We are a small firm that builds cargo aircraft to order, each for a single customer. We need a coaxial-rotor cargo helicopter drone, without crew, to supply sites that have no road.

1. It carries 272 kg as an external load, and lets it go on command with nobody near.
2. With that load it flies 160 km on jet fuel and still has a reserve.
3. It lands and takes off inside a clear circle 6 m across.
4. Take-off mass, with load and full fuel, is at most 950 kg, because of our landing platforms.
5. With the blades off it rides on our flatbed, in a space 4.5 m long, 2.4 m wide and 3.2 m high. Two people take the blades off and refit them with hand tools, without resetting the controls.
6. On the ground there is at least 0.7 m of free height under the load attachment, also when it is open.
7. Nothing bends permanently at 2.5 g, either in flight with the load or in a level landing after the load has been set down.
8. If the engine stops, the rotors keep turning and the machine can still be steered down.
9. Electrical equipment and ground power are 28 V DC. A person on the ground can shut off power and fuel by hand.
10. It works outdoors in rain, from −20 to +35 °C.
11. We expect to build about 24 a year. Orders come one at a time, so we must be able to make or replace any part singly, without a large batch.
12. This is a premium product. Reliability comes before purchase price, but tooling must suit the small number.

---

**How much rotor, how much engine**

I start with a mass budget: 398 kg empty, 130 kg of fuel and the 272 kg load, 800 kg in all. The pieces as I detail them come out heavier, at an estimated 457 kg empty, so I size for 859 kg. That is 8.43 kN of lift.

A 5 m disc has 19.6 m². Ideal hover power is 8.43 kN × √(8,430 / (2 × 1.225 × 19.6)) = 112 kW. With 0.6 for blade drag, rotor interference and gear losses I need about 186 kW. A 4 m rotor would need 232 kW. A 6 m rotor needs only 155 kW but fills the landing circle and leaves nothing for drift. I take 5 m, which leaves 0.5 m all round, and a bought 220 kW turboshaft.

At 765 rpm the tips run at 200 m/s. Full power is then 220,000 / 80.1 = 2,750 N·m, half to each rotor.

**Two rotors from one pinion**

The engine turns at 6,040 rpm, so I need 7.9 to 1. One bevel stage with a 20-tooth pinion would need 158 teeth, a wheel 632 mm across at module 4. I put a 30:60 spur stage first. The bevel wheels then have 79 teeth and are 316 mm across. One pinion drives a wheel above it and a wheel below it, so they turn opposite ways without a reversing gear.

Each mesh carries 348 N·m at a mean radius of 35 mm, or 9.9 kN. The gears are 16MnCr5, cut and case-hardened. I don't have the teeth ground, so the spur stage is 47 mm wide to bear the dynamic load at 28 m/s. Whether that is enough must still be worked out for the accuracy left after hardening.

A sprag freewheel rated 600 N·m sits between engine and gearbox, against 348 N·m needed. Two disc couplings rated 500 N·m take up misalignment.

Shafts run in taper roller bearings set by shims. The gear housings are milled and turned 7075, but the mast tower is steel, because its 140 mm cups would come loose in warm aluminium.

**Steering the upper rotor**

If all actuators stood below, the upper rotor's rods would have to pass the lower hub, where only 1 to 2 mm is free round the mast. Instead a fixed 60 mm tube stands inside the lower rotor's shaft, and the upper rotor's 42 mm shaft runs inside that tube. The tube holds a carrier midway between the hubs, which are 450 mm apart. Three electric actuators point up from it and three down, each set to its own swashplate. Yaw comes from a difference in collective pitch. Rudders would do very little in hover.

The pitch horn's lever is 34.6 mm. A swashplate travel of 6 mm gives 10° of collective, and 7° of tilt at a 40 mm radius gives 8° of cyclic. I estimate blade moments of 30 to 80 N·m. Three actuators that hold 1.5 kN would give only 52 N·m per blade, and steering can't rest on overload. So all six are a type that holds 1.5 × 80 / 52 = 2.3 kN continuously, and 3 kN at its peak, in a body 36 mm thick. If a tied-down run shows higher moments, they must be stronger still. The weaker type draws 5 A, this one 5 × 80 / 52 = 7.7 A. That is too much for outlets of 6.3 A, so their junction board has outlets of 10 A. Its copper is 0.2 mm thick, for the 46 A of all six.

Full collective and full tilt together ask for 17.9 mm at one actuator, but the controller stops at 16 mm. At full collective, tilt is therefore limited to about 5.9°.

The wires climb between the fixed tube and a thin stainless guard, in a gap of 3.65 mm. Two of 4 mm² with PTFE insulation feed the actuators. At 46 A each gives off 46² × 0.0065 = 14 W per metre, and warms by an estimated 50 °C. With the gearbox at 90 °C that stays well under the 200 °C it stands. No slip rings are needed.

**Holding a blade at 33 kN**

I allow 5.15 kg·m per blade; times 80.1² that is 33 kN. A 42CrMo4 spindle takes it on its flange through a roller thrust bearing, and two needle bearings carry the bending. Hub and lid, both 7075, part in the plane of the spindles, so the bearings are laid in and clamped.

The pull alone gives 83 MPa in the spindle's 22.5 mm neck and about 113 MPa at the first cross hole in its shank. Bending comes on top, and there is no flapping hinge to relieve it. This is the part I trust least.

Each blade is two routed shells of phenolic laminate, glued round a steel bar in the nose. Moulded carbon would be lighter and stiffer, but needs moulds for both hands. Two M12 bolts hold each blade in its milled grip. Taking them out leaves rods and horns untouched.

**Frame, skin and legs**

A load-bearing shell would have to be cut open for every service hatch. I use a welded frame of S355 box tube, sawn to length, and let the skin carry no more than air loads and light equipment. The load hangs from a bought 680 kg hook. At 2.5 g it puts 3.3 kN on the middle of each floor beam, over 660 mm: 550 N·m on a 40 × 2 tube, or 150 MPa. The fuel rests partly on the same beams. Even all of it on their middles would bring them only to 222 MPa, against a yield of 355.

The outer panels are formed ASA, which lets satellite signals through. Round most of the engine they are stainless, behind a titanium firewall. But the ASA roof, side panels and tail cap reach round its two ends; unless a heat sum clears them, they must be stainless too. Fairings and fins are printed PA12, and formers and belly are laser-cut, folded aluminium. None of this needs a large batch.

The tank lies under the gearbox and mostly ahead of the mast, to offset the engine behind it. The battery goes far forward in the nose for the same reason.

The legs are 60 × 3 tube in 6061, welded and then aged. The machine lands at 587 kg, because the load is already down. At 2.5 g each of the four legs takes 3.6 kN at 341 mm from its clamp, which gives 168 MPa against a yield of about 276.

**Power, fuel and oil**

A starter-generator and a 24 V battery feed the 28 V bus. Six actuators draw 46 A at most, the avionics 16 A and the two oil pumps 9 A. If the 20 Ah battery yields only half its charge at that rate, it still runs them for about 8 minutes with the engine stopped. Two fuel feeds lie in opposite corners of the tank, each with its own pump. The fuel valve is closed without power. An electric oil pump serves four jets, and a three-section pump returns the oil.

**Building it and opening it**

The frame is welded and painted, then belly, landing gear and tank go on. The gearbox is built on the bench and lowered onto four M12 feet. The engine slides forward onto a splined shaft with its couplings already fitted. Then come the roof, the slinger ring, the rotor heads from the bottom up, the tail, the other skins and last the blades. Doors and side panels come off with ordinary screws, but the roof comes off only after the rotor heads and the slinger ring.

**Against the brief**

1. Load of 272 kg: the hook is rated for it, and the hover estimate leaves 34 kW on a standard day. Lift and release to be tested.
2. Range: the cell holds 166 L, so 130 kg leaves about 2% of it free for expansion. At an assumed 75 kg/h and 120 km/h, 160 km takes 100 kg and leaves 30 kg, or 24 minutes, in reserve. To be tested in flight.
3. Landing circle: the rotors fit, at 5.0 m across. Keeping drift within the 0.5 m all round is to be tested.
4. Take-off mass: 859 kg by estimate, under 950, to be weighed. My own budget is exceeded by 59 kg.
5. Transport: met, about 4.06 × 2.14 × 2.84 m, inside 4.5 × 2.4 × 3.2 m. Blades come off with twelve bolts and pitch stays set; the two-person job is to be tried.
6. Free height: met, 0.79 m with the hook open, against 0.7 m.
7. 2.5 g: by the sum above the legs hold in a level landing; that and a landing on one skid are to be drop-tested. In flight the load reaches exactly the hook's 680 kg rating. I estimate that the spindles yield only above 3.5 g, which must be tested. For blades, grips, hubs, shafts and the rest of the frame the sums at 2.5 g are still missing and must come before the release. The spindles are life-limited parts, and so are their thrust rollers, which I estimate at roughly 375 hours. A fatigue test under pull, bending and pitch motion must set the hours of both before the first flight. The rollers run on the spindle's own flange, so the two must be changed together, well before the shorter life is up.
8. Engine stop: freewheel and battery provide for it. To be tested.
9. 28 V and hand shut-off: met. The two data link radios are a 28 V type as well, since 12 V ones would need converters. A button under the belly opens the main contactor, which cuts actuators and starter, and the fuel valve falls shut.
10. Weather: shaft exits and blade bearings are sealed on the outside. The shaft needs a gap of 6 mm at the roof collar, which would let rain into the body. So a slinger ring turns with the shaft above it, and its skirt hangs 4 mm below the top of a lip on the collar. Some rain gets into the control fairing through a 2.5 mm gap round each neck. The actuators there are rain-tight. The junction board feeds all six, so it has a printed cover, bedded in silicone, with a hole for each cable. The holes are 0.2 mm wider than the cables, which come from above, so they are filled with silicone too. The board's underside is coated with epoxy. The skin's seams are open by 0.5 mm, and one runs above the bare junction board in the nose: the seams need sealing and that board a cover. For −20 °C nothing is shown yet: battery charge, oil flow and seals must be worked out and tested cold. At 35 °C the turbine gives less and the air is thinner, which may use up the 34 kW of hover margin. Hover then takes 186 × √(308 / 288) = 192 kW; so the engine is bought with 220 kW guaranteed at 35 °C, which leaves 28 kW, and is held to 220 kW on cooler days for the gears' sake. The one chosen may weigh and burn more than the 92 kg and 75 kg/h I count on. Take-off mass, range and trim must then be worked out again before the release. To be tested.
11. Single orders: met by the choice of processes. Hub and lid are bored together, so they are replaced as a pair.
12. Price: not costed, nor are the forming tools for the ASA panels. Reliability waits for the lives under 7.

The empty centre of mass lies an estimated 0.21 m behind the mast, and 0.10 m with full fuel. Cyclic has to trim that, and it uses up some control. A heavier engine would move it further back, so the trim must be worked out again once the engine is chosen.

Not yet in the model that follows:
- Seam seals, and a cover for the junction board in the nose.
- Holding up its release: spindle and roller hours, gear strength, the missing sums at 2.5 g, heat on the ASA skin, battery, oil flow and seals at −20 °C, mass and burn of the engine chosen.

design.py (build123d, millimetres) builds the pieces and their assembly, and ends with product, the parts list, where each made piece names the folder of its shop programs. Its other words: bodies: what moves as one, the first standing still; joins: how the copies of a body hold; joints: a tree, each at 0 in the pose drawn; loops: pins that close a linkage; couples: gears, screws, belts and cables; cables: drawn only; order: each copy with the way it comes from, and how far; show: about six seconds of the product at work; carries: the load of its use; yearly: how many are made in a year; spec: the ratings, loads, sizes and flows of such a product; drives: what moves each axis; tools: tool points with their payload; balances: it walks, flies, swims or balances; tolerances: datums, sizes and fits that matter, by piece. Part 1 of 5:

FILE: design.py
import functools
import math
from collections import defaultdict, namedtuple
from contextlib import contextmanager

from build123d import *


# ---------------------------------------------------------------- Features that all pieces share
X, Y, Z = Vector(1, 0, 0), Vector(0, 1, 0), Vector(0, 0, 1)
DATUM = 14  # heights in the airframe count from a plane so far above the floor
SIDES = (-1, 1)  # port, starboard
CUT, KEEP = Mode.SUBTRACT, Mode.INTERSECT
LEAD_IN = 0.5  # chamfer on turned ends and on the mouths of seats
EDGE_BREAK = 0.2  # on the cut edges of outside sheet and thin tube, which hands meet; brushed on before paint
PILOT_PLAY = 0.04  # off the diameter of each spigot and running journal
CUP_GRIP, CONE_GRIP, PIN_GRIP = 0.09, 0.03, 0.02  # interference of bearing cups in aluminium, which lasts to 100 C; of bearing rings in or on steel; of pins and small rings
PITCH = {3: 0.5, 4: 0.7, 5: 0.8, 6: 1, 8: 1.25, 10: 1.5, 12: 1.75, 16: 2, 20: 2.5}
CLEAR = {3: 3.4, 4: 4.5, 5: 5.5, 6: 6.6, 8: 9, 10: 11, 12: 13.5, 16: 17.5, 20: 22}
SHEET_SCREW, SHEET_PILOT, SHEET_CLEAR = 4.2, 3.3, 5  # tapping screw, its core hole and its clearance hole
CLINCH = {3: (4.2, 6.3, 1.5), 4: (5.4, 7.9, 2)}  # self-clinching nuts: hole, body, height
Bore = namedtuple("Bore", "at way d depth kind through sink fine")
DRILLED = []  # each hole as it is drawn, for the drilling programs


def sin(degrees):
    return math.sin(math.radians(degrees))


def cos(degrees):
    return math.cos(math.radians(degrees))


def tan(degrees):
    return math.tan(math.radians(degrees))


def angle_of(run, rise):
    return math.degrees(math.atan2(rise, run))


def polar(r, angle):
    return r * cos(angle), r * sin(angle)


def radial(angle):
    return Vector(*polar(1, angle))


def ring_of(r, count, start=0):
    return [polar(r, start + 360 * k / count) for k in range(count)]


def corners(x, y):
    return [(-x, -y), (x, -y), (x, y), (-x, y)]


def oblong(x0, x1, y0, y1, r=0):
    return [(x0, y0, r), (x1, y0, r), (x1, y1, r), (x0, y1, r)]


def swung(points, angle):
    return [(p[0] * cos(angle) - p[1] * sin(angle), p[0] * sin(angle) + p[1] * cos(angle), *p[2:]) for p in points]


def both_sides(half):
    """An outline that is symmetric about x, from its half with y < 0."""
    return half + [(p[0], -p[1], *p[2:]) for p in reversed(half)]


def facing(at, way, x_dir=None):
    return Location(Plane(Vector(at), x_dir=x_dir, z_dir=way))


def outline(points, plane=Plane.XY):
    """A face through corners (x, y), or (x, y, radius) where they are rounded."""
    if isinstance(points, Face):
        return plane * points
    face = Face(Wire.make_polygon([p[:2] for p in points]))
    for p in points:
        if len(p) > 2 and p[2]:
            face = face.fillet_2d(p[2], [min(face.vertices(), key=lambda v: math.dist((v.X, v.Y), p[:2]))])
    return plane * face


def prism(points, z0, z1, mode=Mode.ADD, plane=Plane.XY):
    return extrude(outline(points, plane.offset(z0)), z1 - z0, dir=plane.z_dir, mode=mode)


def disc(d, z0, z1, at=(0, 0), mode=Mode.ADD, plane=Plane.XY):
    return extrude(plane.offset(z0) * Pos(*at) * Face(Wire.make_circle(d / 2)), z1 - z0, dir=plane.z_dir, mode=mode)


def eased(profile, size=LEAD_IN):
    """A half section (diameter, z), anticlockwise, as (radius, z) with its square outside corners chamfered."""
    points, out = [Vector(d / 2, z) for d, z in profile], []
    for a, b, c in zip(points[-1:] + points, points, points[1:] + points[:1]):
        before, after = (b - a).normalized(), (c - b).normalized()
        if b.X > 0 and before.cross(after).Z > 0.999 and min((b - a).length, (c - b).length) > 2.5 * size:
            out += [b - before * size, b + after * size]
        else:
            out.append(b)
    return [(p.X, p.Y) for p in out]


def turned(profile, size=LEAD_IN):
    return revolve(outline(eased(profile, size), Plane.XZ), Axis.Z)


def drill_form(at, way, d, depth, kind="drill", through=True, sink=0, fine=0):
    """A hole into the face at a point, whose outward normal is way. kind: drill, flat (a counterbore), ream, bore or tap; sink: the diameter of a countersink or lead-in; fine: a fine pitch."""
    at, way = Vector(at), Vector(way).normalized()
    DRILLED.append(Bore(at, way, d, depth, kind, through, sink, fine))
    top = 0 if kind == "tap" and not sink else 2
    steps = [(0, top), (max(d, sink) / 2, top)] + ([(sink / 2, 0), (d / 2, (d - sink) / 2)] if sink else []) + [(d / 2, -depth)]
    if kind == "tap" and not through:
        pitch = fine or PITCH[d]
        steps += [((d - pitch) / 2, -depth), ((d - pitch) / 2, -depth - 2.5 * pitch)]
    point = 0.3 * d * (kind == "ream" and not through)
    return facing(at, way) * Solid.revolve(outline(steps + [(0, steps[-1][1] - point)], Plane.XZ), 360, Axis.Z)


def hole(*where, **how):
    add(drill_form(*where, **how), mode=CUT)


def holes(points, z, way, d, depth, **how):
    add([drill_form((x, y, z), way, d, depth, **how) for x, y in points], mode=CUT)


def tapped(points, z, way, d, depth):
    holes(points, z, way, d, depth, kind="tap", through=False)


def dowelled(points, z, way, d, depth):
    holes(points, z, way, d - PIN_GRIP, depth, kind="ream", through=False)


def counterbored(points, z, way, screw, depth, head_depth):
    holes(points, z, way, CLEAR[screw], depth)
    holes(points, z, way, {6: 11, 8: 15, 10: 18}[screw], head_depth, kind="flat", through=False)


PORT_D, PORT_PITCH, SPOT_D = 14, 1.5, 24


def ported(at, way, depth, spot=0, through=True):
    """A port M14 x 1.5 to ISO 9974-1, on a flat face or in a spot face so deep."""
    if spot:
        hole(at, way, SPOT_D, spot, "flat", False)
    hole(Vector(at) - way * spot, way, PORT_D, depth, "tap", through, fine=PORT_PITCH)


def mirrored(part):
    with BuildPart() as other:
        add(part)
        mirror(about=Plane.XZ, mode=Mode.REPLACE)
    return other.part


def plain_turning(profile, size=LEAD_IN):
    with BuildPart() as piece:
        turned(profile, size)
    return piece.part


def sleeve(inner, outer, z0, z1):
    return [(inner, z0), (outer, z0), (outer, z1), (inner, z1)]


# A sheet (an outline, or a diameter) lies on z = 0 with windows and holes (x, y, d). A flap bends up (or, if negative, down) from the edge a to b, which has the sheet on its left;
# the flap's outline, holes and windows are measured along that edge and outward from the end of the bend.
Sheet = namedtuple("Sheet", "t r outline windows holes flaps", defaults=(0, (), (), (), ()))
Flap = namedtuple("Flap", "a b angle outline holes windows", defaults=((), ()))


def lip(a, b, angle, leg, screws=()):
    return Flap(a, b, angle, oblong(0, math.dist(a, b), 0, leg), screws)


def flap_plane(sheet, flap):
    """The underside of the flap beyond its bend: x along the edge, -y outward."""
    along = (Vector(flap.b) - Vector(flap.a)).normalized()
    pivot = Axis((*flap.a, sheet.t + sheet.r if flap.angle > 0 else -sheet.r), -along)
    origin = Vertex(*flap.a, 0).rotate(pivot, flap.angle).center()
    return Plane(origin, x_dir=along, z_dir=Z * cos(flap.angle) - along.cross(Z) * sin(flap.angle))


def pierced(points, windows, bores, plane):
    face = outline(points) if isinstance(points, list) else Face(Wire.make_circle(points / 2))
    gaps = [outline(w) for w in windows] + [Pos(x, y) * Face(Wire.make_circle(d / 2)) for x, y, d in bores]
    return plane * (face.cut(*gaps) if gaps else face).faces()[0]


def cut_edges(part, t):
    """Both borders of a sheet's cut faces, but for screw holes and for the oval that a tube is welded into."""
    across = lambda edge: edge.geom_type == GeomType.LINE and abs(edge.length - t) < 0.001
    cuts = [face for face in part.faces() if any(map(across, face.edges())) and face.area < 0.55 * t * face.outer_wire().length]
    return [edge for face in cuts for edge in face.edges() if not across(edge) and edge.geom_type != GeomType.ELLIPSE and not (edge.is_closed and edge.length < 40)]


def folded(sheet, broken=False, broken_flaps=False):
    flip = lambda points: [(p[0], -p[1], *p[2:]) for p in points]
    flaps = []
    for flap in sheet.flaps:
        a, b, plane = Vector(flap.a), Vector(flap.b), flap_plane(sheet, flap)
        pivot = Axis(a + Z * (sheet.t + sheet.r if flap.angle > 0 else -sheet.r), (a - b) * flap.angle)
        leaf = Solid.extrude(pierced(flip(flap.outline), [flip(w) for w in flap.windows], flip(flap.holes), plane), plane.z_dir * sheet.t)
        if broken_flaps:
            leaf = leaf.chamfer(EDGE_BREAK, None, [edge for edge in cut_edges(leaf, sheet.t) if abs(plane.to_local_coords(edge.center()).Y) > sheet.t])
        flaps += [Solid.revolve(Face(Wire.make_polygon([a, b, b + Z * sheet.t, a + Z * sheet.t])), abs(flap.angle), pivot), leaf]
    with BuildPart() as piece:
        extrude(pierced(sheet.outline, sheet.windows, sheet.holes, Plane.XY), sheet.t, dir=Z)
        if flaps:
            add(flaps)
        if broken:
            chamfer(cut_edges(piece.part, sheet.t), EDGE_BREAK)
    return piece.part

# ---------------------------------------------------------------- Skin
BELLY_Z, CHINE_Z, SHOULDER_Z, DECK_Z, ROOF_Z = 1012, 1272, 1596, 1888, 2008
BELLY_Y, CHINE_Y, SHOULDER_Y, ROOF_Y = 690, 716, 546, 214
CONE_SEAM, NOSE_SEAM, DOOR_SEAM, DECK_SEAM, TAIL_SEAM, SIDE_SEAM_Z = -1290, -830, 525, 708, 1122, 1720  # panel seams and their screws
STEP_X, STERN_X, SKIN, EDGE_R, SEAM_GAP = 642, 1420, 3.5, 30, 0.5
DECK_Y = SHOULDER_Y + (ROOF_Y - SHOULDER_Y) * (DECK_Z - SHOULDER_Z) / (ROOF_Z - SHOULDER_Z)
NOSE_TIP, BROW = (-1772, 72, 1280), (-866, 266, 1893)
on_windscreen = lambda x, y: (x, y, NOSE_TIP[2] + (BROW[2] - NOSE_TIP[2]) * (x - NOSE_TIP[0]) / (BROW[0] - NOSE_TIP[0]))
CORNERS = [NOSE_TIP, on_windscreen(-1503, 247), on_windscreen(-1172, 354), BROW, (-651, 200, ROOF_Z), (-254, ROOF_Y, ROOF_Z),
           (-622, SHOULDER_Y, SHOULDER_Z), (NOSE_SEAM, CHINE_Y, CHINE_Z), (NOSE_SEAM, BELLY_Y, BELLY_Z)]
TAIL_RIM = [(TAIL_SEAM, SHOULDER_Y, SHOULDER_Z), (TAIL_SEAM, CHINE_Y, CHINE_Z), (TAIL_SEAM, BELLY_Y, BELLY_Z)]
TAIL_CORNERS = [(TAIL_SEAM, DECK_Y, DECK_Z), (1306, 284, DECK_Z - 5), (STERN_X, 452, SHOULDER_Z), (STERN_X, 566, BELLY_Z)]
# Recesses: the rim's corners, the depth, how far the floor's edge lies inside each side of the rim, and the radius of its corners
WINDSCREEN = ([on_windscreen(*p) for p in both_sides([(-1174, -274), (-877, -218)])], 26, (24, 16, 24, 48), 12)
CHEEK_WINDOW = ([(-1230, 440, 1251), (-867, 688, 1242), (-867, 669, 1058), (-1156, 479, 1133)], 20, (14, 14, 14, 38), 12)
SIDE_RECESS = ([(54, 469, 1692), (226, 469, 1692), (226, 538, 1606.5), (54, 538, 1606.5)], 14, (7, 8, 16, 8), 10)
CHIMNEY_D, CHIMNEY_H, CHIMNEY_R, COLLAR_SCREWS = 138, 10, 5, ring_of(79.5, 4, 45)


def facets(corners):
    """The outward planes of the convex body over these corners and their mirror images."""
    hull = ConvexPolyhedron([(x, side * y, z) for x, y, z in corners for side in SIDES], mode=Mode.PRIVATE)
    return [Plane(face.center(), z_dir=face.normal_at()) for face in hull.faces()]


def rounded_block(planes, radius, inset):
    """What lies behind all the planes, with every edge rounded, less inset all over."""
    core = Solid.make_box(8000, 8000, 8000, Plane((-4000, -4000, -2500)))
    for plane in planes:
        core = core.split(plane.offset(-radius), Keep.BOTTOM)
    return core.offset_3d(None, radius - inset, kind=Kind.ARC)


def recess(rim, depth, slopes, radius, inset, side=1):
    """The room that a recess takes out of the body; its walls slope so that the panel leaves its tool."""
    rim = [Vector(x, side * y, z) for x, y, z in rim]
    middle = sum(rim, Vector()) / len(rim)
    out = (rim[2] - rim[0]).cross(rim[3] - rim[1]).normalized()
    out *= math.copysign(1, out.dot(middle - Vector(0, 0, CHINE_Z)))
    planes = [Plane(middle - out * depth, z_dir=-out), Plane(middle + out * 70, z_dir=out)]
    for a, b, slope in zip(rim, rim[1:] + rim[:1], slopes):
        away = (b - a).cross(out).normalized()
        away *= math.copysign(1, away.dot(a - middle))
        planes.append(Plane(a, z_dir=away * depth - out * slope))
    return rounded_block(planes, radius, -inset)


def sunk(block, rim_r, *recesses):
    body = block.cut(*recesses).solids()[0]
    return body.fillet(rim_r, new_edges(block, *recesses, combined=body))


FORE_FACETS = [p for p in facets(CORNERS + TAIL_RIM + [(TAIL_SEAM, ROOF_Y, ROOF_Z)]) if p.z_dir.X < 0.5 and p.z_dir.Z > -0.99]
NOSE_FACETS = [p for p in FORE_FACETS if p.z_dir.X < -0.05]
FLANK_FACETS = [p for p in FORE_FACETS if abs(p.z_dir.X) < 1e-4 and abs(p.z_dir.Y) > 0.5]
SIDE_FACETS = [p for p in FORE_FACETS if p.z_dir.Y < -0.5 and p.z_dir.X > -0.3]
TOP_FACETS = [p for p in FORE_FACETS if p.z_dir.Z > 0.58 and p.origin.X > -1000]
TAIL_FACETS = [p for p in facets(TAIL_RIM + TAIL_CORNERS) if p.z_dir.X > 0.02]
STEP_FACET = Plane((STEP_X, 0, ROOF_Z), z_dir=(ROOF_Z - DECK_Z, 0, DECK_SEAM - STEP_X))
DECK_FACET = Plane.XY.offset(DECK_Z)


def end(origin, way):
    return Plane(origin, z_dir=way)


@functools.cache
def nose_body(inset):
    """Each body runs on past its panel's rim; with an inset it is the room inside the skin, and so the forming tool."""
    block = rounded_block(NOSE_FACETS + [end((NOSE_SEAM + 60, 0, 0), X)], EDGE_R, inset)
    return sunk(block, 10 - inset, recess(*WINDSCREEN, inset), *(recess(*CHEEK_WINDOW, inset, side) for side in SIDES))


@functools.cache
def side_body(inset):
    ends = [end((0, -330, 0), Y), end((NOSE_SEAM - 90, 0, 0), (-1, -0.06, 0)), end((DOOR_SEAM + 90, 0, 0), (1, -0.06, 0)), end((0, 0, BELLY_Z - 90), (0, -0.06, -1))]
    return sunk(rounded_block(SIDE_FACETS + ends, EDGE_R, inset), 8.5 - inset, recess(*SIDE_RECESS, inset, -1))


@functools.cache
def top_body(inset):
    ends = [STEP_FACET, end((0, 0, SIDE_SEAM_Z - 60), -Z), end((NOSE_SEAM - 60, 0, SIDE_SEAM_Z), (-1, 0, 0.06))]
    r, roof = CHIMNEY_D / 2 - inset, ROOF_Z - inset
    chimney = outline([(0, roof - 5), (r + 9, roof - 5), (r + 9, roof), (r, roof, CHIMNEY_R + inset), (r, ROOF_Z + 18), (0, ROOF_Z + 18)], Plane.XZ)
    return rounded_block(TOP_FACETS + ends, EDGE_R, inset).fuse(Solid.revolve(chimney, 360, Axis.Z))


@functools.cache
def tail_body(inset):
    return rounded_block(TAIL_FACETS + [end((TAIL_SEAM - 60, 0, 0), -X), end((STERN_X, 0, BELLY_Z - 40), (0.06, 0, -1))], EDGE_R, inset)


def zone(x0, x1, y1=1000, z0=BELLY_Z, z1=3000):
    return Solid.make_box(x1 - x0, y1 + 1000, z1 - z0, Plane((x0, -1000, z0)))


# Formers, firewall and belly end in tabs that lie against the skin. A tab: where it is on the rim, the way it bends, its width, and its screws (along it, out from the bend).
Fixing = namedtuple("Fixing", "at way sheet t")
FIXINGS = []  # each skin screw, on the skin's outer face, and the sheet that has its nut


def tabbed(name, plane, t, skins, limits, tabs, margin, windows=(), bores=(), aft=()):
    r = t

    def bend_line(facet, way):
        n = Vector(facet.z_dir.dot(plane.x_dir), facet.z_dir.dot(plane.y_dir), facet.z_dir.dot(plane.z_dir))
        flat, reach = math.hypot(n.X, n.Y), facet.z_dir.dot(facet.origin - plane.origin) - SKIN
        return Vector(n.X, n.Y) / flat, (reach - r - t - n.Z * (t + r if way > 0 else -r)) / flat, way * angle_of(-way * n.Z, flat)

    rim = [(Vector(p), None) for p in corners(3000, 3000)]
    lines = [(bend_line(f, 1)[0], min(bend_line(f, way)[1] for way in SIDES) - margin, f) for f in skins if abs(f.z_dir.dot(plane.z_dir)) < 0.99]
    for out, reach, facet in lines + [(Vector(out), reach, None) for out, reach in limits]:
        kept = []
        for (a, owner), (b, _) in zip(rim, rim[1:] + rim[:1]):
            over_a, over_b = out.dot(a) - reach, out.dot(b) - reach
            if over_a <= 0:
                kept.append((a, owner))
            if (over_a <= 0) != (over_b <= 0):
                kept.append((a + (b - a) * (over_a / (over_a - over_b)), facet if over_a <= 0 else owner))
        rim = kept
    edges = [(a, b, owner) for (a, owner), (b, _) in zip(rim, rim[1:] + rim[:1]) if (b - a).length > 0.01]
    nearest = lambda at: min((e for e in edges if e[2]), key=lambda e: Edge.make_line(e[0], e[1]).distance_to(Vector(at)))
    owners, points, flaps = [nearest(tab[0]) for tab in tabs], [], []
    for edge in edges:
        a, b, _ = edge
        along = (b - a).normalized()
        points.append((a.X, a.Y))
        for at, way, width, screws in sorted((tab for tab, owner in zip(tabs, owners) if owner is edge), key=lambda tab: along.dot(Vector(tab[0]))):
            if aft and way > 0:  # these tabs follow the tail cap, which draws in from the same rim
                facet = max(aft, key=lambda f: f.z_dir.dot(edge[2].z_dir) - abs(f.z_dir.cross(edge[2].z_dir).X) * 100)
            else:
                facet = edge[2]
            out, reach, angle = bend_line(facet, way)
            foot = [a + along * (along.dot(Vector(at) - a) + side * width / 2) for side in SIDES]
            head = [p + out * (reach - out.dot(p)) for p in foot]
            points += [(p.X, p.Y) for p in (foot[0], *head, foot[1])]
            leg = max(u for _, u in screws) + 11
            flaps.append(Flap(points[-3], points[-2], angle, [(0, 0), (width, 0), (width, leg, 4), (0, leg, 4)], [(width / 2 + s, u, CLINCH[4][0]) for s, u in screws]))
            for s, u in screws:
                on_tab = plane.from_local_coords(flap_plane(Sheet(t, r), flaps[-1]).from_local_coords((width / 2 + s, -u)))
                FIXINGS.append(Fixing(on_tab + facet.z_dir * facet.z_dir.dot(facet.origin - on_tab), facet.z_dir, name, t))
    return Sheet(t, r, points, windows, bores, flaps)


def paired(tabs):
    return [((side * y, z), way, 40, [(0, u) for u in screws]) for (y, z), way, *screws in tabs for side in SIDES]


def hoop_window(half, r=25):
    return [(side * y, z, r) for side, row in ((1, half), (-1, reversed(half))) for y, z in row]


NOSE_FORMER_X, FRONT_FORMER_X, FIREWALL_X, REAR_FORMER_X, FORMER_T, FIREWALL_T = -1255, -758, 479, 1121, 1, 1
KEEL_Y, ENGINE_Z, RAIL_Z = 330, 1565, 1315
FRONT_FORMER_SCREWS, FIREWALL_SCREWS, REAR_FORMER_SCREWS = ([(side * y, z) for y in ys for side in SIDES] for ys, z in (((250, 560), 1036), ((80, 270), 1350), ((200, 540), RAIL_Z)))
HOSE_GROMMET, LOOM_GROMMET = (-440, 1120, 16), (440, 1120, 32)
# The firewall is lowered over keels and engine rails; a plate then shuts each of its two slots
SLOT_HALF, PLATE_HALF, PLATE_ZS, SHAFT_HOLE_D = 15.5, 34, (1043, RAIL_Z - 15), 108
PLATE_SCREWS = [(side * 26, z) for side in SIDES for z in (PLATE_ZS[0] + 20, sum(PLATE_ZS) / 2, PLATE_ZS[1] - 20)]
cleared = lambda points, d=SHEET_CLEAR: [(*p, d) for p in points]
NOSE_FORMER = tabbed("Nose former", Plane.YZ.offset(NOSE_FORMER_X), FORMER_T, NOSE_FACETS, [], paired([((130, 1620), -1, 16, 62), ((425, 1340), -1, 16, 60), ((230, 1140), -1, 16, 56)]), 9,
                     [hoop_window([(355, 1188), (355, 1370), (285, 1565)])])
FRONT_FORMER = tabbed("Front former", Plane.YZ.offset(FRONT_FORMER_X), FORMER_T, FORE_FACETS, [(-Y, -1024)],
                      paired([((130, 1950), -1, 40, 100), ((290, 1870), -1, 30), ((545, 1525), -1, 40, 95), ((615, 1420), -1, 40, 95), ((700, 1150), -1, 30)]), 9,
                      [hoop_window([(625, 1057), (645, 1262), (430, 1610), (215, 1885)])], cleared(FRONT_FORMER_SCREWS))
BELLY_T = 1
FLOOR_Z = BELLY_Z + BELLY_T
FIREWALL = tabbed("Firewall", Plane.YZ.offset(FIREWALL_X), FIREWALL_T, FORE_FACETS, [(-Y, -FLOOR_Z)], paired([((130, 2008), 1, 18), ((330, 1860), 1, 18), ((630, 1430), 1, 18, 62), ((700, 1075), 1, 18, 62)]), 9,
                  bores=[(0, ENGINE_Z, SHAFT_HOLE_D), HOSE_GROMMET, LOOM_GROMMET] + cleared(FIREWALL_SCREWS) + [(side * KEEL_Y + y, z, SHEET_PILOT) for side in SIDES for y, z in PLATE_SCREWS])
FIREWALL_FOOT = next(k for k, p in enumerate(FIREWALL.outline) if p[1] < FLOOR_Z + 1 and p[0] < 0)
FIREWALL.outline[FIREWALL_FOOT + 1:FIREWALL_FOOT + 1] = [(y + side * SLOT_HALF, z) for y in (-KEEL_Y, KEEL_Y) for side in SIDES for z in (FLOOR_Z, RAIL_Z + SLOT_HALF)[::-side]]
FIREWALL_PLATE = Sheet(FIREWALL_T, outline=oblong(-PLATE_HALF, PLATE_HALF, PLATE_ZS[0] + 0.3, PLATE_ZS[1] - 0.3, 3), holes=cleared(PLATE_SCREWS))
REAR_FORMER = tabbed("Rear former", Plane.YZ.offset(REAR_FORMER_X), FORMER_T, FLANK_FACETS + [DECK_FACET], [(-Y, -1024)],
                     paired([((272, 1888), -1, 20), ((90, 1888), 1, 20), ((380, 1800), -1, 20), ((450, 1715), 1, 20), ((510, 1640), -1, 20),
                             ((590, 1510), 1, 20), ((660, 1380), -1, 20), ((700, 1150), -1, 20)]), 9,
                     [hoop_window([(625, 1050), (640, 1298)], 15), hoop_window([(605, 1335), (480, 1575), (275, 1828)])], cleared(REAR_FORMER_SCREWS), TAIL_FACETS)

# A strip behind the upper seam joins each side panel to the top cowl and the deck
SHOULDER_FACET = next(p for p in FLANK_FACETS if p.z_dir.Y < 0 and p.z_dir.Z > 0.6)
SLOPE = angle_of(SHOULDER_FACET.z_dir.Z, -SHOULDER_FACET.z_dir.Y)
SEAM_Y, STRIP_T, STRIP_SCREWS = SHOULDER_Y - (SIDE_SEAM_Z - SHOULDER_Z) / tan(SLOPE), 1.2, [(x, side * 12) for x in (-400, -90, 320, 640, 780, 1020) for side in SIDES]
SEAM_STRIP = Sheet(STRIP_T, outline=oblong(-430, 1050, -24, 24, 5), holes=cleared(STRIP_SCREWS, CLINCH[4][0]))
STRIP_PLANES = [Plane((0, side * SEAM_Y, SIDE_SEAM_Z), x_dir=X, z_dir=(0, side * sin(SLOPE), cos(SLOPE))) for side in SIDES]
FIXINGS += [Fixing(plane.from_local_coords(p), plane.z_dir, "Seam strip", STRIP_T) for plane in STRIP_PLANES for p in STRIP_SCREWS]

# The deck and the doors of the engine bay are stainless, and lie on the same tabs as the panels round them
DECK_T, DECK_R, DECK_VENT = 0.6, EDGE_R - SKIN, (930, 0, 172)
DECK_FLAT, DECK_TOP = DECK_Y - EDGE_R * tan(SLOPE / 2), DECK_Z - SKIN + DECK_T
DECK_LEG = (DECK_Z - SIDE_SEAM_Z) / sin(SLOPE) - EDGE_R * tan(SLOPE / 2) - 3
DECK_X, DECK_END = DECK_SEAM + SEAM_GAP, TAIL_SEAM
DECK_PLANE = Plane.XY.offset(DECK_Z - SKIN)


def panel_of(fixing):
    x, y, z = fixing.at
    if x < NOSE_SEAM or x > TAIL_SEAM:
        return "Nose cone" if x < CONE_SEAM else "Nose panel" if x < NOSE_SEAM else "Tail cap"
    if z > SIDE_SEAM_Z:
        return "Top cowl" if x < DECK_SEAM else "Engine deck"
    return ("Port" if y < 0 else "Starboard") + (" side panel" if x < DOOR_SEAM else " engine door")


def fixings_of(name):
    return [f for f in FIXINGS if panel_of(f) == name]


def deck_sheet():
    spots = [DECK_PLANE.to_local_coords(f.at) for f in fixings_of("Engine deck")]
    flaps = []
    for side, a, b in ((-1, DECK_X, DECK_END), (1, DECK_END, DECK_X)):
        flap = lip((a, side * DECK_FLAT), (b, side * DECK_FLAT), -SLOPE, DECK_LEG)
        local = [flap_plane(Sheet(DECK_T, DECK_R), flap).to_local_coords(p) for p in spots if p.Z < 0 and p.Y * side > 0]
        flaps.append(flap._replace(holes=[(p.X, -p.Y, SHEET_CLEAR) for p in local]))
    return Sheet(DECK_T, DECK_R, oblong(DECK_X, DECK_END, -DECK_FLAT, DECK_FLAT), (), [DECK_VENT] + [(p.X, p.Y, SHEET_CLEAR) for p in spots if p.Z > 0], flaps)


# The tailpipe leaves to starboard in a shroud, which keeps it off the door and draws cooling air through the bay
EXHAUST_X, EXHAUST_Z, EXHAUST_D, EXHAUST_T, EXHAUST_FACE, EXHAUST_END = 885, 1476, 172, 0.6, 175, 640
EXHAUST_FLANGE, EXHAUST_FLANGE_T, EXHAUST_SCREWS, SHROUD_D, SHROUD_YS = 206, 2, ring_of(95, 6), 200, (540, 720)
DOOR_SLOPE, DOOR_FOOT = angle_of(CHINE_Y - SHOULDER_Y, SHOULDER_Z - CHINE_Z), angle_of(BELLY_Y - CHINE_Y, CHINE_Z - BELLY_Z)


def door_plane(side):
    """The inner face of the door's middle: x along the body, y up the skin from the chine."""
    return Plane((0, side * CHINE_Y, CHINE_Z), x_dir=X * -side, z_dir=(0, side * sin(DOOR_SLOPE), cos(DOOR_SLOPE))).offset(-SKIN)


def door_sheet(name, side):
    plane, turns = door_plane(side), (DOOR_FOOT - DOOR_SLOPE, DOOR_SLOPE - SLOPE)
    x0, x1 = sorted(-side * x for x in (DOOR_SEAM + SEAM_GAP, TAIL_SEAM))
    backs = [EDGE_R * tan(turn / 2) for turn in turns]
    low, high = backs[0], (SHOULDER_Z - CHINE_Z) / sin(DOOR_SLOPE) - backs[1]
    legs = (CHINE_Z - FLOOR_Z) / sin(DOOR_FOOT) - backs[0], (SIDE_SEAM_Z - SHOULDER_Z) / sin(SLOPE) - backs[1] - 1
    spots, flaps = [plane.to_local_coords(f.at) for f in fixings_of(name)], []
    for flap, mine in ((lip((x0, low), (x1, low), -turns[0], legs[0]), lambda p: p.Y < low), (lip((x1, high), (x0, high), -turns[1], legs[1]), lambda p: p.Y > high)):
        local = [flap_plane(Sheet(DECK_T, DECK_R), flap).to_local_coords(p) for p in spots if mine(p)]
        flaps.append(flap._replace(holes=[(p.X, -p.Y, SHEET_CLEAR) for p in local]))
    centre, r = (-EXHAUST_X, (EXHAUST_Z - plane.origin.Z - DECK_T / 2 * cos(DOOR_SLOPE)) / sin(DOOR_SLOPE)), SHROUD_D / 2 + 0.2
    oval = Pos(*centre) * Rot(0, 0, 90) * Face(Wire.make_ellipse(r / sin(DOOR_SLOPE) + 0.2, r))
    return Sheet(DECK_T, DECK_R, oblong(x0, x1, low, high), [oval] * (side > 0), [(p.X, p.Y, SHEET_CLEAR) for p in spots if low < p.Y < high], flaps)


HOOD_Z, HOOD_X, HOOD_END, HOOD_Y, HOOD_T, HOOD_SPREAD, HOOD_RAKE = 1965, 811, 1185, 202, 0.6, 57, 94


def hood_sheet():
    drop, gap, length = HOOD_Z - DECK_TOP, 2, HOOD_END - HOOD_X
    angles = [angle_of(run, drop) for run in (HOOD_SPREAD, HOOD_RAKE, -HOOD_RAKE)]
    legs = [(drop - HOOD_T * (2 - cos(a) - min(cos(a), 0))) / sin(a) for a in angles]
    flank_of = lambda shift: [(0, 0), (length - 2 * gap, 0), (length - 2 * gap + shift, legs[0]), (shift, legs[0])]
    gable = lambda leg: [(0, 0), (2 * (HOOD_Y - gap), 0), (2 * (HOOD_Y - gap) + HOOD_SPREAD - 1, leg), (1 - HOOD_SPREAD, leg)]
    outlet = [oblong(u, u + 125, 8, 90, 6) for u in (103, 236)]  # they air the engine bay
    return Sheet(HOOD_T, HOOD_T, oblong(HOOD_X, HOOD_END, -HOOD_Y, HOOD_Y), flaps=[
        Flap((HOOD_X + gap, -HOOD_Y), (HOOD_END - gap, -HOOD_Y), -angles[0], flank_of(-HOOD_RAKE)), Flap((HOOD_END - gap, HOOD_Y), (HOOD_X + gap, HOOD_Y), -angles[0], flank_of(HOOD_RAKE), windows=outlet),
        Flap((HOOD_X, HOOD_Y - gap), (HOOD_X, gap - HOOD_Y), -angles[1], gable(legs[1])), Flap((HOOD_END, gap - HOOD_Y), (HOOD_END, HOOD_Y - gap), -angles[2], gable(legs[2]))])


def make_engine_deck():
    return folded(deck_sheet(), broken=True)


def make_exhaust_hood():
    return folded(hood_sheet(), broken_flaps=True)


def make_port_engine_door():
    return folded(door_sheet("Port engine door", -1), broken=True)


def make_starboard_engine_door():
    return folded(door_sheet("Starboard engine door", 1), broken=True)


def thin_tube(d, z0, z1):
    with BuildPart() as tube:
        disc(d, z0, z1)
        disc(d - 2 * EXHAUST_T, z0, z1, mode=CUT)
        chamfer(tube.edges().filter_by(GeomType.CIRCLE), EDGE_BREAK)
    return tube.part


def make_exhaust_duct():
    return thin_tube(EXHAUST_D, EXHAUST_FACE, EXHAUST_END)


def make_exhaust_shroud():
    return thin_tube(SHROUD_D, *SHROUD_YS)


EXHAUST_RING = Sheet(EXHAUST_FLANGE_T, outline=EXHAUST_FLANGE, holes=[(0, 0, EXHAUST_D + 0.3)] + cleared(EXHAUST_SCREWS, CLEAR[6]))


def make_exhaust_flange():
    return folded(EXHAUST_RING)


def make_nose_former():
    return folded(NOSE_FORMER)


def make_front_former():
    return folded(FRONT_FORMER)


def make_firewall():
    return folded(FIREWALL)


def make_firewall_plate():
    return folded(FIREWALL_PLATE)


EDGE_SEAL_W, EDGE_SEAL_T, ENGINE_SEAL = 32, 2, (110, 140, 7)


def make_firewall_seal():
    """Bridges the gap between the firewall's rim and the skin"""
    hoop = [p for p in FORE_FACETS if abs(p.z_dir.X) < 1e-4] + [end((0, 0, BELLY_Z - 100), -Z)]
    with BuildPart() as seal:
        add(rounded_block(hoop, EDGE_R, SKIN) & zone(FIREWALL_X - EDGE_SEAL_T, FIREWALL_X, z0=FLOOR_Z))
        add(rounded_block(hoop, 2 * EDGE_R, SKIN + EDGE_SEAL_W), mode=CUT)
        for plane in STRIP_PLANES:
            prism(SEAM_STRIP.outline, -SKIN - STRIP_T, 0, CUT, plane)
    return seal.part


def make_rear_former():
    return folded(REAR_FORMER)


def make_seam_strip():
    return folded(SEAM_STRIP)


STEEL_PANELS = ("Engine deck", "Port engine door", "Starboard engine door")
THINNER = {"Nose cone": 0.5, "Tail cap": 0.5, **dict.fromkeys(STEEL_PANELS, SKIN - DECK_T)}  # than the other panels, with which they share their inner face


def panel(name, body, trim, more=()):
    with BuildPart() as shell:
        add(body(THINNER.get(name, 0)) & trim)
        add(body(SKIN), mode=CUT)
        add([drill_form(f.at, f.way, SHEET_CLEAR, SKIN + 0.5) for f in fixings_of(name)] + [drill_form(*bore) for bore in more], mode=CUT)
    return shell.part


LOWER_FACET = next(p for p in FLANK_FACETS if p.z_dir.Y < 0 and p.z_dir.Z < 0)
BOSS_Z, BOSS_SCREWS, BOSS_L = 1187, ring_of(43, 3, 90), 117
BOSS_PLANE = Plane((460, -BELLY_Y - (CHINE_Y - BELLY_Y) * (BOSS_Z - BELLY_Z) / (CHINE_Z - BELLY_Z), BOSS_Z), x_dir=X, z_dir=LOWER_FACET.z_dir)


def make_nose_cone():
    return panel("Nose cone", nose_body, zone(-2000, CONE_SEAM - SEAM_GAP))


def make_nose_panel():
    return panel("Nose panel", nose_body, zone(CONE_SEAM, NOSE_SEAM - SEAM_GAP))


def make_top_cowl():
    return panel("Top cowl", top_body, zone(NOSE_SEAM, DECK_SEAM, z0=SIDE_SEAM_Z + SEAM_GAP, z1=ROOF_Z + CHIMNEY_H), [((*p, ROOF_Z), Z, CLEAR[4], SKIN + 0.5) for p in COLLAR_SCREWS])


def make_port_side_panel():
    bores = [(BOSS_PLANE.from_local_coords(tuple(p)), BOSS_PLANE.z_dir, d, SKIN + 0.5) for *p, d in cleared(BOSS_SCREWS) + [(0, 0, 12)]]
    return panel("Port side panel", side_body, zone(NOSE_SEAM, DOOR_SEAM, -SEAM_Y + 50, BELLY_Z + SEAM_GAP, SIDE_SEAM_Z), bores)


def make_starboard_side_panel():
    return mirrored(make_port_side_panel())


def make_tail_cap():
    bores = [((x, side * 700, z), Y * side, STANDOFF_HOLE + 2, 130) for x, z in BOOM_BOLTS for side in SIDES]
    return panel("Tail cap", tail_body, zone(TAIL_SEAM + SEAM_GAP, 2000), bores)


LAMP_D, LAMP_L, LAMP_DEPTH = 54, 20, 36
LAMP_BOSS = [(92, 0), (106, 0), (106, 24), (85, BOSS_L), (LAMP_D + 0.2, BOSS_L), (LAMP_D + 0.2, BOSS_L - LAMP_DEPTH), (16.5, BOSS_L - LAMP_DEPTH), (16.5, BOSS_L - LAMP_DEPTH - 3), (LAMP_D + 6, BOSS_L - LAMP_DEPTH - 3),
             (LAMP_D + 6, BOSS_L - 3), (80, BOSS_L - 3), (100, 24), (100, 3)]


def make_lamp_boss():
    with BuildPart() as boss:
        turned(LAMP_BOSS, 1)
        for at in BOSS_SCREWS:
            disc(16, 0, 22, at)
            disc(SHEET_PILOT, 0, 14, at, CUT)
    return boss.part


# ---------------------------------------------------------------- Blades, grips and hubs
# Heights in the rotor head count from the carrier, midway between the hubs; the lower head is the upper one turned over.
HEAD_Z, HUB_Z, ROTOR_R = 2432, 225, 2500
UPPER_AZIMUTH, LOWER_AZIMUTH, BLADES = 46, 16, 3
BLADE_ANGLES = [360 / BLADES * k for k in range(BLADES)]
ROTOR_RPM = 765
CUFF_X, CUFF_END, CUFF_W, CUFF_H, FLARE_END = 222, 268, 174, 54, 292
ROOT_X, ROOT_CHORD, ROOT_T = 228, 150, 30
BLADE_BOLTS, BUSH_D = [(249, -45), (249, 45)], 18
# radius, chord, rise, twist, nose radius, tail radius, crown radius (0 for flat); the twist washes out toward the tip, as a lifting rotor needs
BLADE_ROWS = [(ROOT_X + 1, ROOT_CHORD, 0, 0, ROOT_T / 2, ROOT_T / 2, 0), (FLARE_END + 3, ROOT_CHORD, 0, 0, ROOT_T / 2, ROOT_T / 2, 0), (350, ROOT_CHORD, 0, 4, 10.5, 5, 600), (460, 148, 1, 11, 8.5, 1, 520),
              (2030, 128, 20, 5.5, 8, 1, 470), (2160, 122, 34, 5, 8, 1, 440), (2308, 106, 40, 4.5, 8, 1, 360), (ROTOR_R, 76, 7, 4, 5, 1, 280)]
SWEEP = 1.2  # brings the quarter chord onto the pitch axis at three quarters of the radius
swept = lambda x: max(0, x - BLADE_ROWS[1][0]) * tan(SWEEP)


def crown_centre(chord, nose, tail, crown):
    span = chord - nose - tail
    along = ((crown - nose) ** 2 - (crown - tail) ** 2 + span ** 2) / (2 * span)
    return Vector(nose - chord / 2 + along, -math.sqrt((crown - nose) ** 2 - along ** 2))


def on_section(x, rise, twist):
    """From (along the chord, above it) and the side, to the blade's coordinates."""
    return lambda p, side: Vector(x, *swung([(p.X, side * p.Y)], -twist)[0]) + Y * swept(x) + Z * rise


def blade_edges(x, chord, rise, twist, nose, tail, crown):
    """Four tangent arcs; the nose points to -y."""
    front, back, at = Vector(nose - chord / 2, 0), Vector(chord / 2 - tail, 0), on_section(x, rise, twist)
    if crown:
        centre = crown_centre(chord, nose, tail, crown)
        a, b, top = (centre + (p - centre).normalized() * crown for p in (front, back, (front + back) / 2))
    else:
        a, b, top = front + Y * nose, back + Y * tail, None
    skin = lambda p, q, side: Edge.make_three_point_arc(at(p, side), at(top, side), at(q, side)) if top else Edge.make_line(at(p, side), at(q, side))
    return [skin(a, b, 1), Edge.make_three_point_arc(at(b, 1), at(back + X * tail, 1), at(b, -1)),
            skin(b, a, -1), Edge.make_three_point_arc(at(a, -1), at(front - X * nose, 1), at(a, 1))]


def half_edges(side, x, chord, rise, twist, *_):
    """A frame round one half of the section; its first edge lies half a glue line beyond the chord."""
    points = [on_section(x, rise, twist)(Vector(p), side) for p in oblong(-0.6 * chord, 0.6 * chord, -0.05, 30)]
    return [Edge.make_line(a, b) for a, b in zip(points, points[1:] + points[:1])]


# Each shell is hollow between a solid nose and tail; toward the root its wall is thicker and its solid tail wider, and the hollow runs out at both ends
BLADE_WALL, SOLID_NOSE, SOLID_TAIL, ROOT_TAIL, HOLLOW_R, RUN_OUT = 1.5, 18, 5, 50, 11, 10
MAIN_ROWS = BLADE_ROWS[3:5]
main_row = lambda share: [a + (b - a) * share for a, b in zip(*MAIN_ROWS)]
HOLLOW_ROWS = [(*MAIN_ROWS[0], RUN_OUT, ROOT_TAIL), (*main_row(0.1), 1, ROOT_TAIL), (*main_row(0.4), 0.5, SOLID_TAIL),
               *((*row, 0, SOLID_TAIL) for row in BLADE_ROWS[4:-1]), (*BLADE_ROWS[-1], RUN_OUT / 2, SOLID_TAIL)]
# A steel bar in the nose puts the centre of mass near the quarter chord, against flutter; it starts where the wall is still thick
WEIGHT_D, GROOVE_D, WEIGHT_L, WEIGHT_START = 12, 12.1, 1410, 100
NOSE_LINE = [on_section(x, rise, twist)(Vector(nose - chord / 2, 0), 1) for x, chord, rise, twist, nose, *_ in MAIN_ROWS]
WEIGHT_WAY = (NOSE_LINE[1] - NOSE_LINE[0]).normalized()
WEIGHT_AT = NOSE_LINE[0] + WEIGHT_WAY * WEIGHT_START


def hollow_edges(side, x, chord, rise, twist, nose, tail, crown, shallower, solid_tail):
    """A curved slot that follows the skin: its floor first."""
    centre, at, r = crown_centre(chord, nose, tail, crown) - Y * shallower, on_section(x, rise, twist), crown - BLADE_WALL - HOLLOW_R
    first, last = (math.degrees(math.acos((y - centre.X) / r)) for y in (SOLID_NOSE + HOLLOW_R - chord / 2, chord / 2 - solid_tail - HOLLOW_R))
    point = lambda angle, turn: at(centre + radial(angle) * r + radial(angle + turn) * HOLLOW_R, side)
    middle = (first + last) / 2
    return [Edge.make_three_point_arc(*(point(*p) for p in arc)) for arc in (((first, 0), (middle, 0), (last, 0)), ((last, 0), (last, -90), (last, 180)),
                                                                             ((last, 180), (middle, 180), (first, 180)), ((first, 180), (first, 90), (first, 0)))]


def lofted(sections):
    return Solid.make_loft([Wire(edges) for edges in sections], ruled=True)


def blade_shell(side):
    with BuildSketch(Plane.XZ) as groove:
        with Locations((0, WEIGHT_L / 2)):
            SlotCenterToCenter(WEIGHT_L, GROOVE_D, rotation=90)
        split(bisect_by=Plane.YZ)
    with BuildPart() as shell:
        add(lofted(blade_edges(*row) for row in BLADE_ROWS))
        add(lofted(half_edges(-side, *row) for row in BLADE_ROWS), mode=CUT)
        add(lofted(hollow_edges(side, *row) for row in HOLLOW_ROWS), mode=CUT)
        add(facing(WEIGHT_AT, WEIGHT_WAY, WEIGHT_WAY.cross(Y) * side) * Solid.revolve(groove.sketch.face(), 360, Axis.Z), mode=CUT)
        holes(BLADE_BOLTS, side * ROOT_T / 2, Z * side, BUSH_D, ROOT_T / 2, sink=BUSH_D + 1)
    return shell.part


def make_upper_blade_top():
    return blade_shell(1)


def make_upper_blade_bottom():
    return blade_shell(-1)


def make_lower_blade_top():
    """The lower rotor turns the other way, so its blades have the other hand"""
    return mirrored(blade_shell(1))


def make_lower_blade_bottom():
    return mirrored(blade_shell(-1))


def make_nose_weight():
    with BuildPart() as weight:
        disc(WEIGHT_D, 0, WEIGHT_L)
    return weight.part


BLADE_BUSH = sleeve(0, BUSH_D - 0.1, 0, ROOT_T)


def make_blade_bush():
    with BuildPart() as bush:
        turned(BLADE_BUSH)
        hole((0, 0, ROOT_T), Z, 12.1, ROOT_T)
    return bush.part


GRIP_X, GRIP_BLOCK_X, GRIP_W, GRIP_H, SHANK_D, SPINDLE_END = 166, 183, 66, 40, 25, 224
GRIP_SCREWS, FITTED_HOLE = (193, 212), 8.1
# The grip blends into the spindle and into the blade: x, width, height and corner radius at the wide and at the narrow end
GRIP_BLENDS = [((GRIP_BLOCK_X, GRIP_W, GRIP_H, 8), (GRIP_X, 44, 30, 8)), ((CUFF_END, 166, 46, 12), (FLARE_END, 154, 34, 6))]


def centred(w, h, r):
    return oblong(-w / 2, w / 2, -h / 2, h / 2, r)


def make_grip():
    with BuildPart() as grip:
        prism(centred(CUFF_W, CUFF_H, 7), CUFF_X, CUFF_END, plane=Plane.YZ)
        prism(centred(*GRIP_BLENDS[0][0][1:]), GRIP_BLOCK_X, CUFF_X, plane=Plane.YZ)
        for blend in GRIP_BLENDS:
            loft([outline(centred(*sizes), Plane.YZ.offset(x)) for x, *sizes in blend], ruled=True)
        with BuildSketch(Plane.YZ.offset(ROOT_X)):
            SlotOverall(ROOT_CHORD + 0.3, ROOT_T + 0.1)
        extrude(amount=FLARE_END - ROOT_X, mode=CUT)
        hole((GRIP_X, 0, 0), -X, SHANK_D, SPINDLE_END - GRIP_X + 0.5, "bore", False, SHANK_D + 1)
        for x in GRIP_SCREWS:  # they lie in the neutral plane of the blade's flapping
            hole((x, GRIP_W / 2, 0), Y, FITTED_HOLE, GRIP_W / 2, sink=18)
            hole((x, 0, 0), Y, 8, GRIP_W / 2, "tap")
        holes(BLADE_BOLTS, CUFF_H / 2, Z, 12.1, CUFF_H / 2, sink=27)
        holes(BLADE_BOLTS, 0, Z, 12, CUFF_H / 2, kind="tap")
    return grip.part


# Outward along a spindle: a needle bearing in the hub's post, the flange, the thrust rollers on their radius ring, their washer, a needle bearing and a seal in the hub's wall; packed with grease
GRIP_BEARING, THRUST_CAGE, THRUST_WASHER, GRIP_SEAL = (26, 34, 16), (35, 52, 5), (37, 52, 3.5), (26, 34, 4)  # YT2616, K81107, GS81107, G26x34x4
NOSE_X, RACE_X, OUTER_RING_X, SHOULDER_X = 31, 53.5, 59, 80
SPINDLE_NOSE = NOSE_X + 0.4  # end float above the seat's floor
FLANGE_R, SPINDLE_NECK_D, SPINDLE_NECK_R, NEEDLE_GRIP = 3.5, 22.5, 20, 0.04
POST_X, CAGE_END = NOSE_X + GRIP_BEARING[2], RACE_X + THRUST_CAGE[2]
FLANGE_X, WALL_X, GRIP_SEAT = POST_X + 0.5, CAGE_END + THRUST_WASHER[2], GRIP_BEARING[1] - NEEDLE_GRIP
JOURNAL, CAGE_SEAT, SHANK = GRIP_BEARING[0] - 0.01, THRUST_CAGE[0] - PILOT_PLAY, SHANK_D - 0.02
EAR_W, EAR_END, EAR_BLANK_D, HORN_SCREWS = 28, 38, 81, [(side * 9.5, 32) for side in SIDES]
SPINDLE = [(0, SPINDLE_NOSE), (JOURNAL, SPINDLE_NOSE), (JOURNAL, FLANGE_X), (EAR_BLANK_D, FLANGE_X), (EAR_BLANK_D, RACE_X), (JOURNAL, RACE_X), (JOURNAL, SHOULDER_X),
           (SPINDLE_NECK_D, SHOULDER_X + 7), (SPINDLE_NECK_D, 114), (SHANK, 124), (SHANK, SPINDLE_END), (0, SPINDLE_END)]
SPINDLE_FILLETS = {(JOURNAL, RACE_X): FLANGE_R, **{corner: SPINDLE_NECK_R for corner in SPINDLE if corner[0] == SPINDLE_NECK_D}}

RADIUS_RING_BORE = GRIP_BEARING[0] + 0.05
RADIUS_RING = [(RADIUS_RING_BORE + 2 * FLANGE_R, 0), (CAGE_SEAT, 0), (CAGE_SEAT, THRUST_CAGE[2]), (RADIUS_RING_BORE, THRUST_CAGE[2]), (RADIUS_RING_BORE, FLANGE_R)]


def make_spindle():
    """The flange carries the blade's pull of 33 kN and is the race of the thrust rollers; its ear takes the pitch horn."""
    with BuildPart() as spindle:
        turned(SPINDLE)
        for (d, z), radius in SPINDLE_FILLETS.items():
            fillet(spindle.edges().filter_by(GeomType.CIRCLE).sort_by_distance((d / 2, 0, z))[0], radius)
        with BuildSketch(Plane.XY.offset(FLANGE_X)):
            with BuildSketch(mode=Mode.PRIVATE) as flange:
                Circle(THRUST_CAGE[1] / 2)
                add(outline(oblong(-EAR_W / 2, EAR_W / 2, 0, EAR_END, 3)))
                fillet([v for v in flange.vertices() if 0 < v.Y < THRUST_CAGE[1] / 2], 6.5)
            Circle(EAR_BLANK_D)
            add(flange.sketch, mode=CUT)
        extrude(amount=RACE_X - FLANGE_X, mode=CUT)
        holes(HORN_SCREWS, FLANGE_X, -Z, 5.1, RACE_X - FLANGE_X)
        for z in GRIP_SCREWS:
            hole((0, SHANK_D / 2, z), Y, FITTED_HOLE, SHANK_D)
    return spindle.part


def make_radius_ring():
    """Bridges the fillet at the spindle's flange and guides the thrust cage"""
    return plain_turning(RADIUS_RING, 0.2)


LINK_R, LINK_ANGLE, STUD_COLLAR = 40, -60, 7  # pitch links inside the hub's neck
POST_R, HORN_X, HORN_T, HORN_FOOT = LINK_R + STUD_COLLAR, FLANGE_X - 5, 10, (-37, -27)


def make_pitch_horn():
    finger = swung([(POST_R, 14, 3.5), (POST_R, -8, 2), (POST_R + 8, -8, 2), (POST_R + 8, 12, 6)], LINK_ANGLE)
    with BuildPart() as horn:
        prism(oblong(HORN_X, FLANGE_X, *HORN_FOOT), -EAR_W / 2, EAR_W / 2)
        prism([(FLANGE_X, HORN_FOOT[1]), (HORN_X, HORN_FOOT[1]), *finger, (FLANGE_X, HORN_FOOT[0])], -HORN_T / 2, HORN_T / 2)
        for z, y in HORN_SCREWS:
            hole((FLANGE_X, -y, z), X, 5, FLANGE_X - HORN_X, "tap")
        hole(radial(LINK_ANGLE) * (POST_R + 8), radial(LINK_ANGLE), 6, 8, "tap")
    return horn.part


# Hub and lid meet in the plane of the spindles, and are bored screwed together
NECK_D, STEP_D, HUB_D, MAST_D, MAST_BORE = 100, 128, 160, 60, 52.3
NECK_Z, STEP_Z, DRUM_Z, LID_STEP_Z, LID_TOP = 104, HUB_Z - 58, HUB_Z - 30, HUB_Z + 30, HUB_Z + 60
ROOM_H, HUB_ROOM_D, HUB_BORE, PASSAGE_W, POST_W = 26.5, 116, MAST_D + 4, 20, 41
SEAT_RELIEF, SEAT_RELIEF_H = oblong(20, NOSE_X + 2, -12, 12, 3.2), GRIP_BEARING[1] / 2 + 1  # opens each seat's floor to the mast's bore, and leaves two lands as the ring's shoulder
FLANGE_ROOM = [(30, -42), (WALL_X - 7, -42, 6.5), (WALL_X, -28, 6.5), (WALL_X, 32.5, 6.5), (30, 32.5)]
per_blade = lambda r, *angles: [polar(r, blade + side * angle) for blade in BLADE_ANGLES for angle in angles for side in SIDES]
LID_SCREWS, LID_DOWELS, HEAD_SCREWS, HEAD_DOWELS = per_blade(73, 20, 47), ring_of(71, BLADES, 60), per_blade(42.5, 47), per_blade(42.5, 18)
DRIVE_DOWEL, DRIVE_DOWEL_L = 8, 20  # dowels carry the rotor's torque through each flange, beside the screws' friction
FORK_ANGLE, FORK_SCREWS = LINK_ANGLE + 60, [(41, -7), (41, 7)]
HUB = [(HUB_BORE, NECK_Z), (NECK_D, NECK_Z), (NECK_D, STEP_Z), (STEP_D, STEP_Z), (STEP_D, DRUM_Z), (HUB_D, DRUM_Z), (HUB_D, HUB_Z), (HUB_BORE, HUB_Z)]


def cut_spindle_beds(side):
    """The half below (-1) or above (1) the spindles: room for flanges and horns, and the bearings' seats."""
    with BuildSketch(Plane.XY.offset(HUB_Z), mode=Mode.PRIVATE) as room:
        Circle(HUB_ROOM_D / 2)
        for angle in BLADE_ANGLES:
            add(outline(swung(FLANGE_ROOM, angle)))
            add(outline(swung(oblong(20, POST_X, -POST_W / 2, POST_W / 2, 1), angle)), mode=CUT)
    extrude(room.sketch, ROOM_H, dir=Z * side, mode=CUT)
    for angle in BLADE_ANGLES:
        prism(swung(SEAT_RELIEF, angle), *sorted((HUB_Z, HUB_Z + side * SEAT_RELIEF_H)), CUT)
        hole(radial(angle) * HUB_D / 2 + Z * HUB_Z, radial(angle), GRIP_SEAT, HUB_D / 2 - NOSE_X, "bore", False)


def make_hub():
    with BuildPart() as hub:
        turned(HUB)
        cut_spindle_beds(-1)
        with BuildSketch(Plane.XY.offset(NECK_Z)):
            with PolarLocations(28, BLADES, LINK_ANGLE):
                SlotOverall(40, PASSAGE_W)
        extrude(amount=HUB_Z - ROOM_H - NECK_Z, mode=CUT)
        counterbored(LID_SCREWS, DRUM_Z, -Z, 6, HUB_Z - DRUM_Z, 6.5)
        holes(LID_DOWELS, HUB_Z, Z, DRIVE_DOWEL + 0.02, 12, kind="ream", through=False)
        tapped(swung(FORK_SCREWS, FORK_ANGLE), NECK_Z, -Z, 4, 9)
    return hub.part


SHAFT_SEAT, LID_REGISTER, LID_FLANGE, HUB_SEAL = HUB_Z + 45, NECK_D + 0.06, 8, (MAST_D, 70, 7)
HUB_LID = [(MAST_D + 2, HUB_Z), (HUB_D, HUB_Z), (HUB_D, LID_STEP_Z), (STEP_D, LID_STEP_Z), (STEP_D, LID_TOP), (LID_REGISTER, LID_TOP), (LID_REGISTER, SHAFT_SEAT), (HUB_SEAL[1], SHAFT_SEAT),
           (HUB_SEAL[1], SHAFT_SEAT - HUB_SEAL[2]), (MAST_D + 2, SHAFT_SEAT - HUB_SEAL[2])]


def make_hub_lid():
    floor = HUB_Z + ROOM_H
    with BuildPart() as lid:
        turned(HUB_LID)
        cut_spindle_beds(1)
        tapped(LID_SCREWS, HUB_Z, -Z, 6, 19)
        dowelled(LID_DOWELS, HUB_Z, -Z, DRIVE_DOWEL, 12)
        counterbored(HEAD_SCREWS, floor, -Z, 10, SHAFT_SEAT - floor, SHAFT_SEAT - floor - LID_FLANGE)
        holes(HEAD_DOWELS, SHAFT_SEAT, Z, DRIVE_DOWEL + 0.02, 12, kind="ream", through=False)
        for angle in BLADE_ANGLES:  # drains
            hole(radial(angle + LINK_ANGLE) * HUB_D / 2 + Z * (floor - 2), radial(angle + LINK_ANGLE), 3, (HUB_D - HUB_ROOM_D) / 2 + 1)
    return lid.part


SPLINE_M, SPLINE_Z, SPLINE_L, SPLINE_ANGLE = 1.5, 26, 32, 25
INNER_D, INNER_BORE = SPLINE_M * (SPLINE_Z + 2), 17
SPLINE_HOLE = SPLINE_M * (SPLINE_Z - 2) + 0.5


def flank(module, teeth, r, pressure=20, play=0.0):
    """Half the angle that a tooth takes at radius r."""
    base = module * teeth / 2 * cos(pressure)
    involute = lambda a: math.degrees(math.tan(a) - a)
    return 90 / teeth - math.degrees(play / (module * teeth)) + involute(math.radians(pressure)) - involute(math.acos(min(base / r, 1)))


def toothed(module, teeth, pressure=20, play=0.0):
    """The face of a spur gear with a tooth on +x."""
    radii = [module * (teeth / 2 + k) for k in (-1.25, -0.6, 0, 0.5, 1)]
    half, edges = [flank(module, teeth, r, pressure, play) for r in radii], []
    for middle in (360 * k / teeth for k in range(teeth)):
        up, down = ([polar(r, middle + side * h) for r, h in zip(radii, half)] for side in SIDES)
        edges += [Edge.make_spline([Vector(p) for p in up]), Edge.make_three_point_arc(up[-1], polar(radii[-1], middle), down[-1]),
                  Edge.make_spline([Vector(p) for p in reversed(down)]), Edge.make_line(down[0], polar(radii[0], middle + 360 / teeth - half[0]))]
    return Face(Wire(edges))


def spline_hole(teeth=SPLINE_Z):
    radii = [SPLINE_M * (teeth / 2 + k) + more for k, more in ((-1, 0.05), (0, 0.1), (1, 0.1))]
    return [polar(r, 360 * k / teeth + side * flank(SPLINE_M, teeth, r, SPLINE_ANGLE, -0.16)) for k in range(teeth) for side in SIDES for r in radii[::-side]]


SPLINE_BROACH = spline_hole()


def cut_spline(z0, z1, teeth=SPLINE_Z):
    gaps = Face(Wire.make_circle(INNER_D)).cut(toothed(SPLINE_M, teeth, SPLINE_ANGLE)).faces()[0]
    extrude(Pos(0, 0, z0) * gaps, z1 - z0, dir=Z, mode=CUT)


STEADY_D, STEADY_W, STEADY_SPAN, TOP_SPLINE_L = 68, 20, 40, 25  # drawn cups HK6020; the upper rotor has two, so far apart
STEADY_SEAT = STEADY_D - PIN_GRIP
MAST_TOP, CAP_Z, CAP_TOP, WASHER_D, WASHER_H = SHAFT_SEAT + STEADY_SPAN + STEADY_W + 1, 336, 388, 72, 28
SPLINE_TOP, WASHER_SCREWS = MAST_TOP + 2 + TOP_SPLINE_L, ring_of(26, 3, 90)
DRIVE_NECK = [(STEADY_SEAT, SHAFT_SEAT), (NECK_D - PILOT_PLAY, SHAFT_SEAT), (NECK_D - PILOT_PLAY, CAP_Z + 4), (WASHER_D, CAP_Z + 4), (WASHER_D, SPLINE_TOP), (SPLINE_HOLE, SPLINE_TOP),
              (SPLINE_HOLE, SPLINE_TOP - TOP_SPLINE_L), (MAST_D + 3, SPLINE_TOP - TOP_SPLINE_L), (MAST_D + 3, MAST_TOP - 1), (STEADY_SEAT, MAST_TOP - 1)]


def make_drive_neck():
    with BuildPart() as neck:
        turned(DRIVE_NECK)
        tapped(HEAD_SCREWS, SHAFT_SEAT, -Z, 10, 20)
        dowelled(HEAD_DOWELS, SHAFT_SEAT, -Z, DRIVE_DOWEL, 14)
        tapped(WASHER_SCREWS, SPLINE_TOP, Z, 5, 13)
        prism(SPLINE_BROACH, SPLINE_TOP - TOP_SPLINE_L, SPLINE_TOP, CUT)
    return neck.part


WASHER_FLOOR = 7.5
SHAFT_WASHER = [(CLEAR[20], 0), (WASHER_D, 0), (WASHER_D, WASHER_H), (33, WASHER_H), (33, WASHER_FLOOR), (CLEAR[20], WASHER_FLOOR)]


def make_shaft_washer():
    with BuildPart() as washer:
        turned(SHAFT_WASHER)
        holes(WASHER_SCREWS, WASHER_H, Z, CLEAR[5], WASHER_H)
    return washer.part


CAP_T, CAP_FLAT_D = 2, 76


def cap_line(inset):
    """From the flat top outward and down: (radius, depth below the top)."""
    r, skirt = (HUB_D - CAP_FLAT_D) / 2, CAP_TOP - CAP_Z
    return [(0, inset), (CAP_FLAT_D / 2, inset), (CAP_FLAT_D / 2 + (r - inset) * sin(45), r - (r - inset) * cos(45)), (HUB_D / 2 - inset, r), (HUB_D / 2 - inset, skirt)]
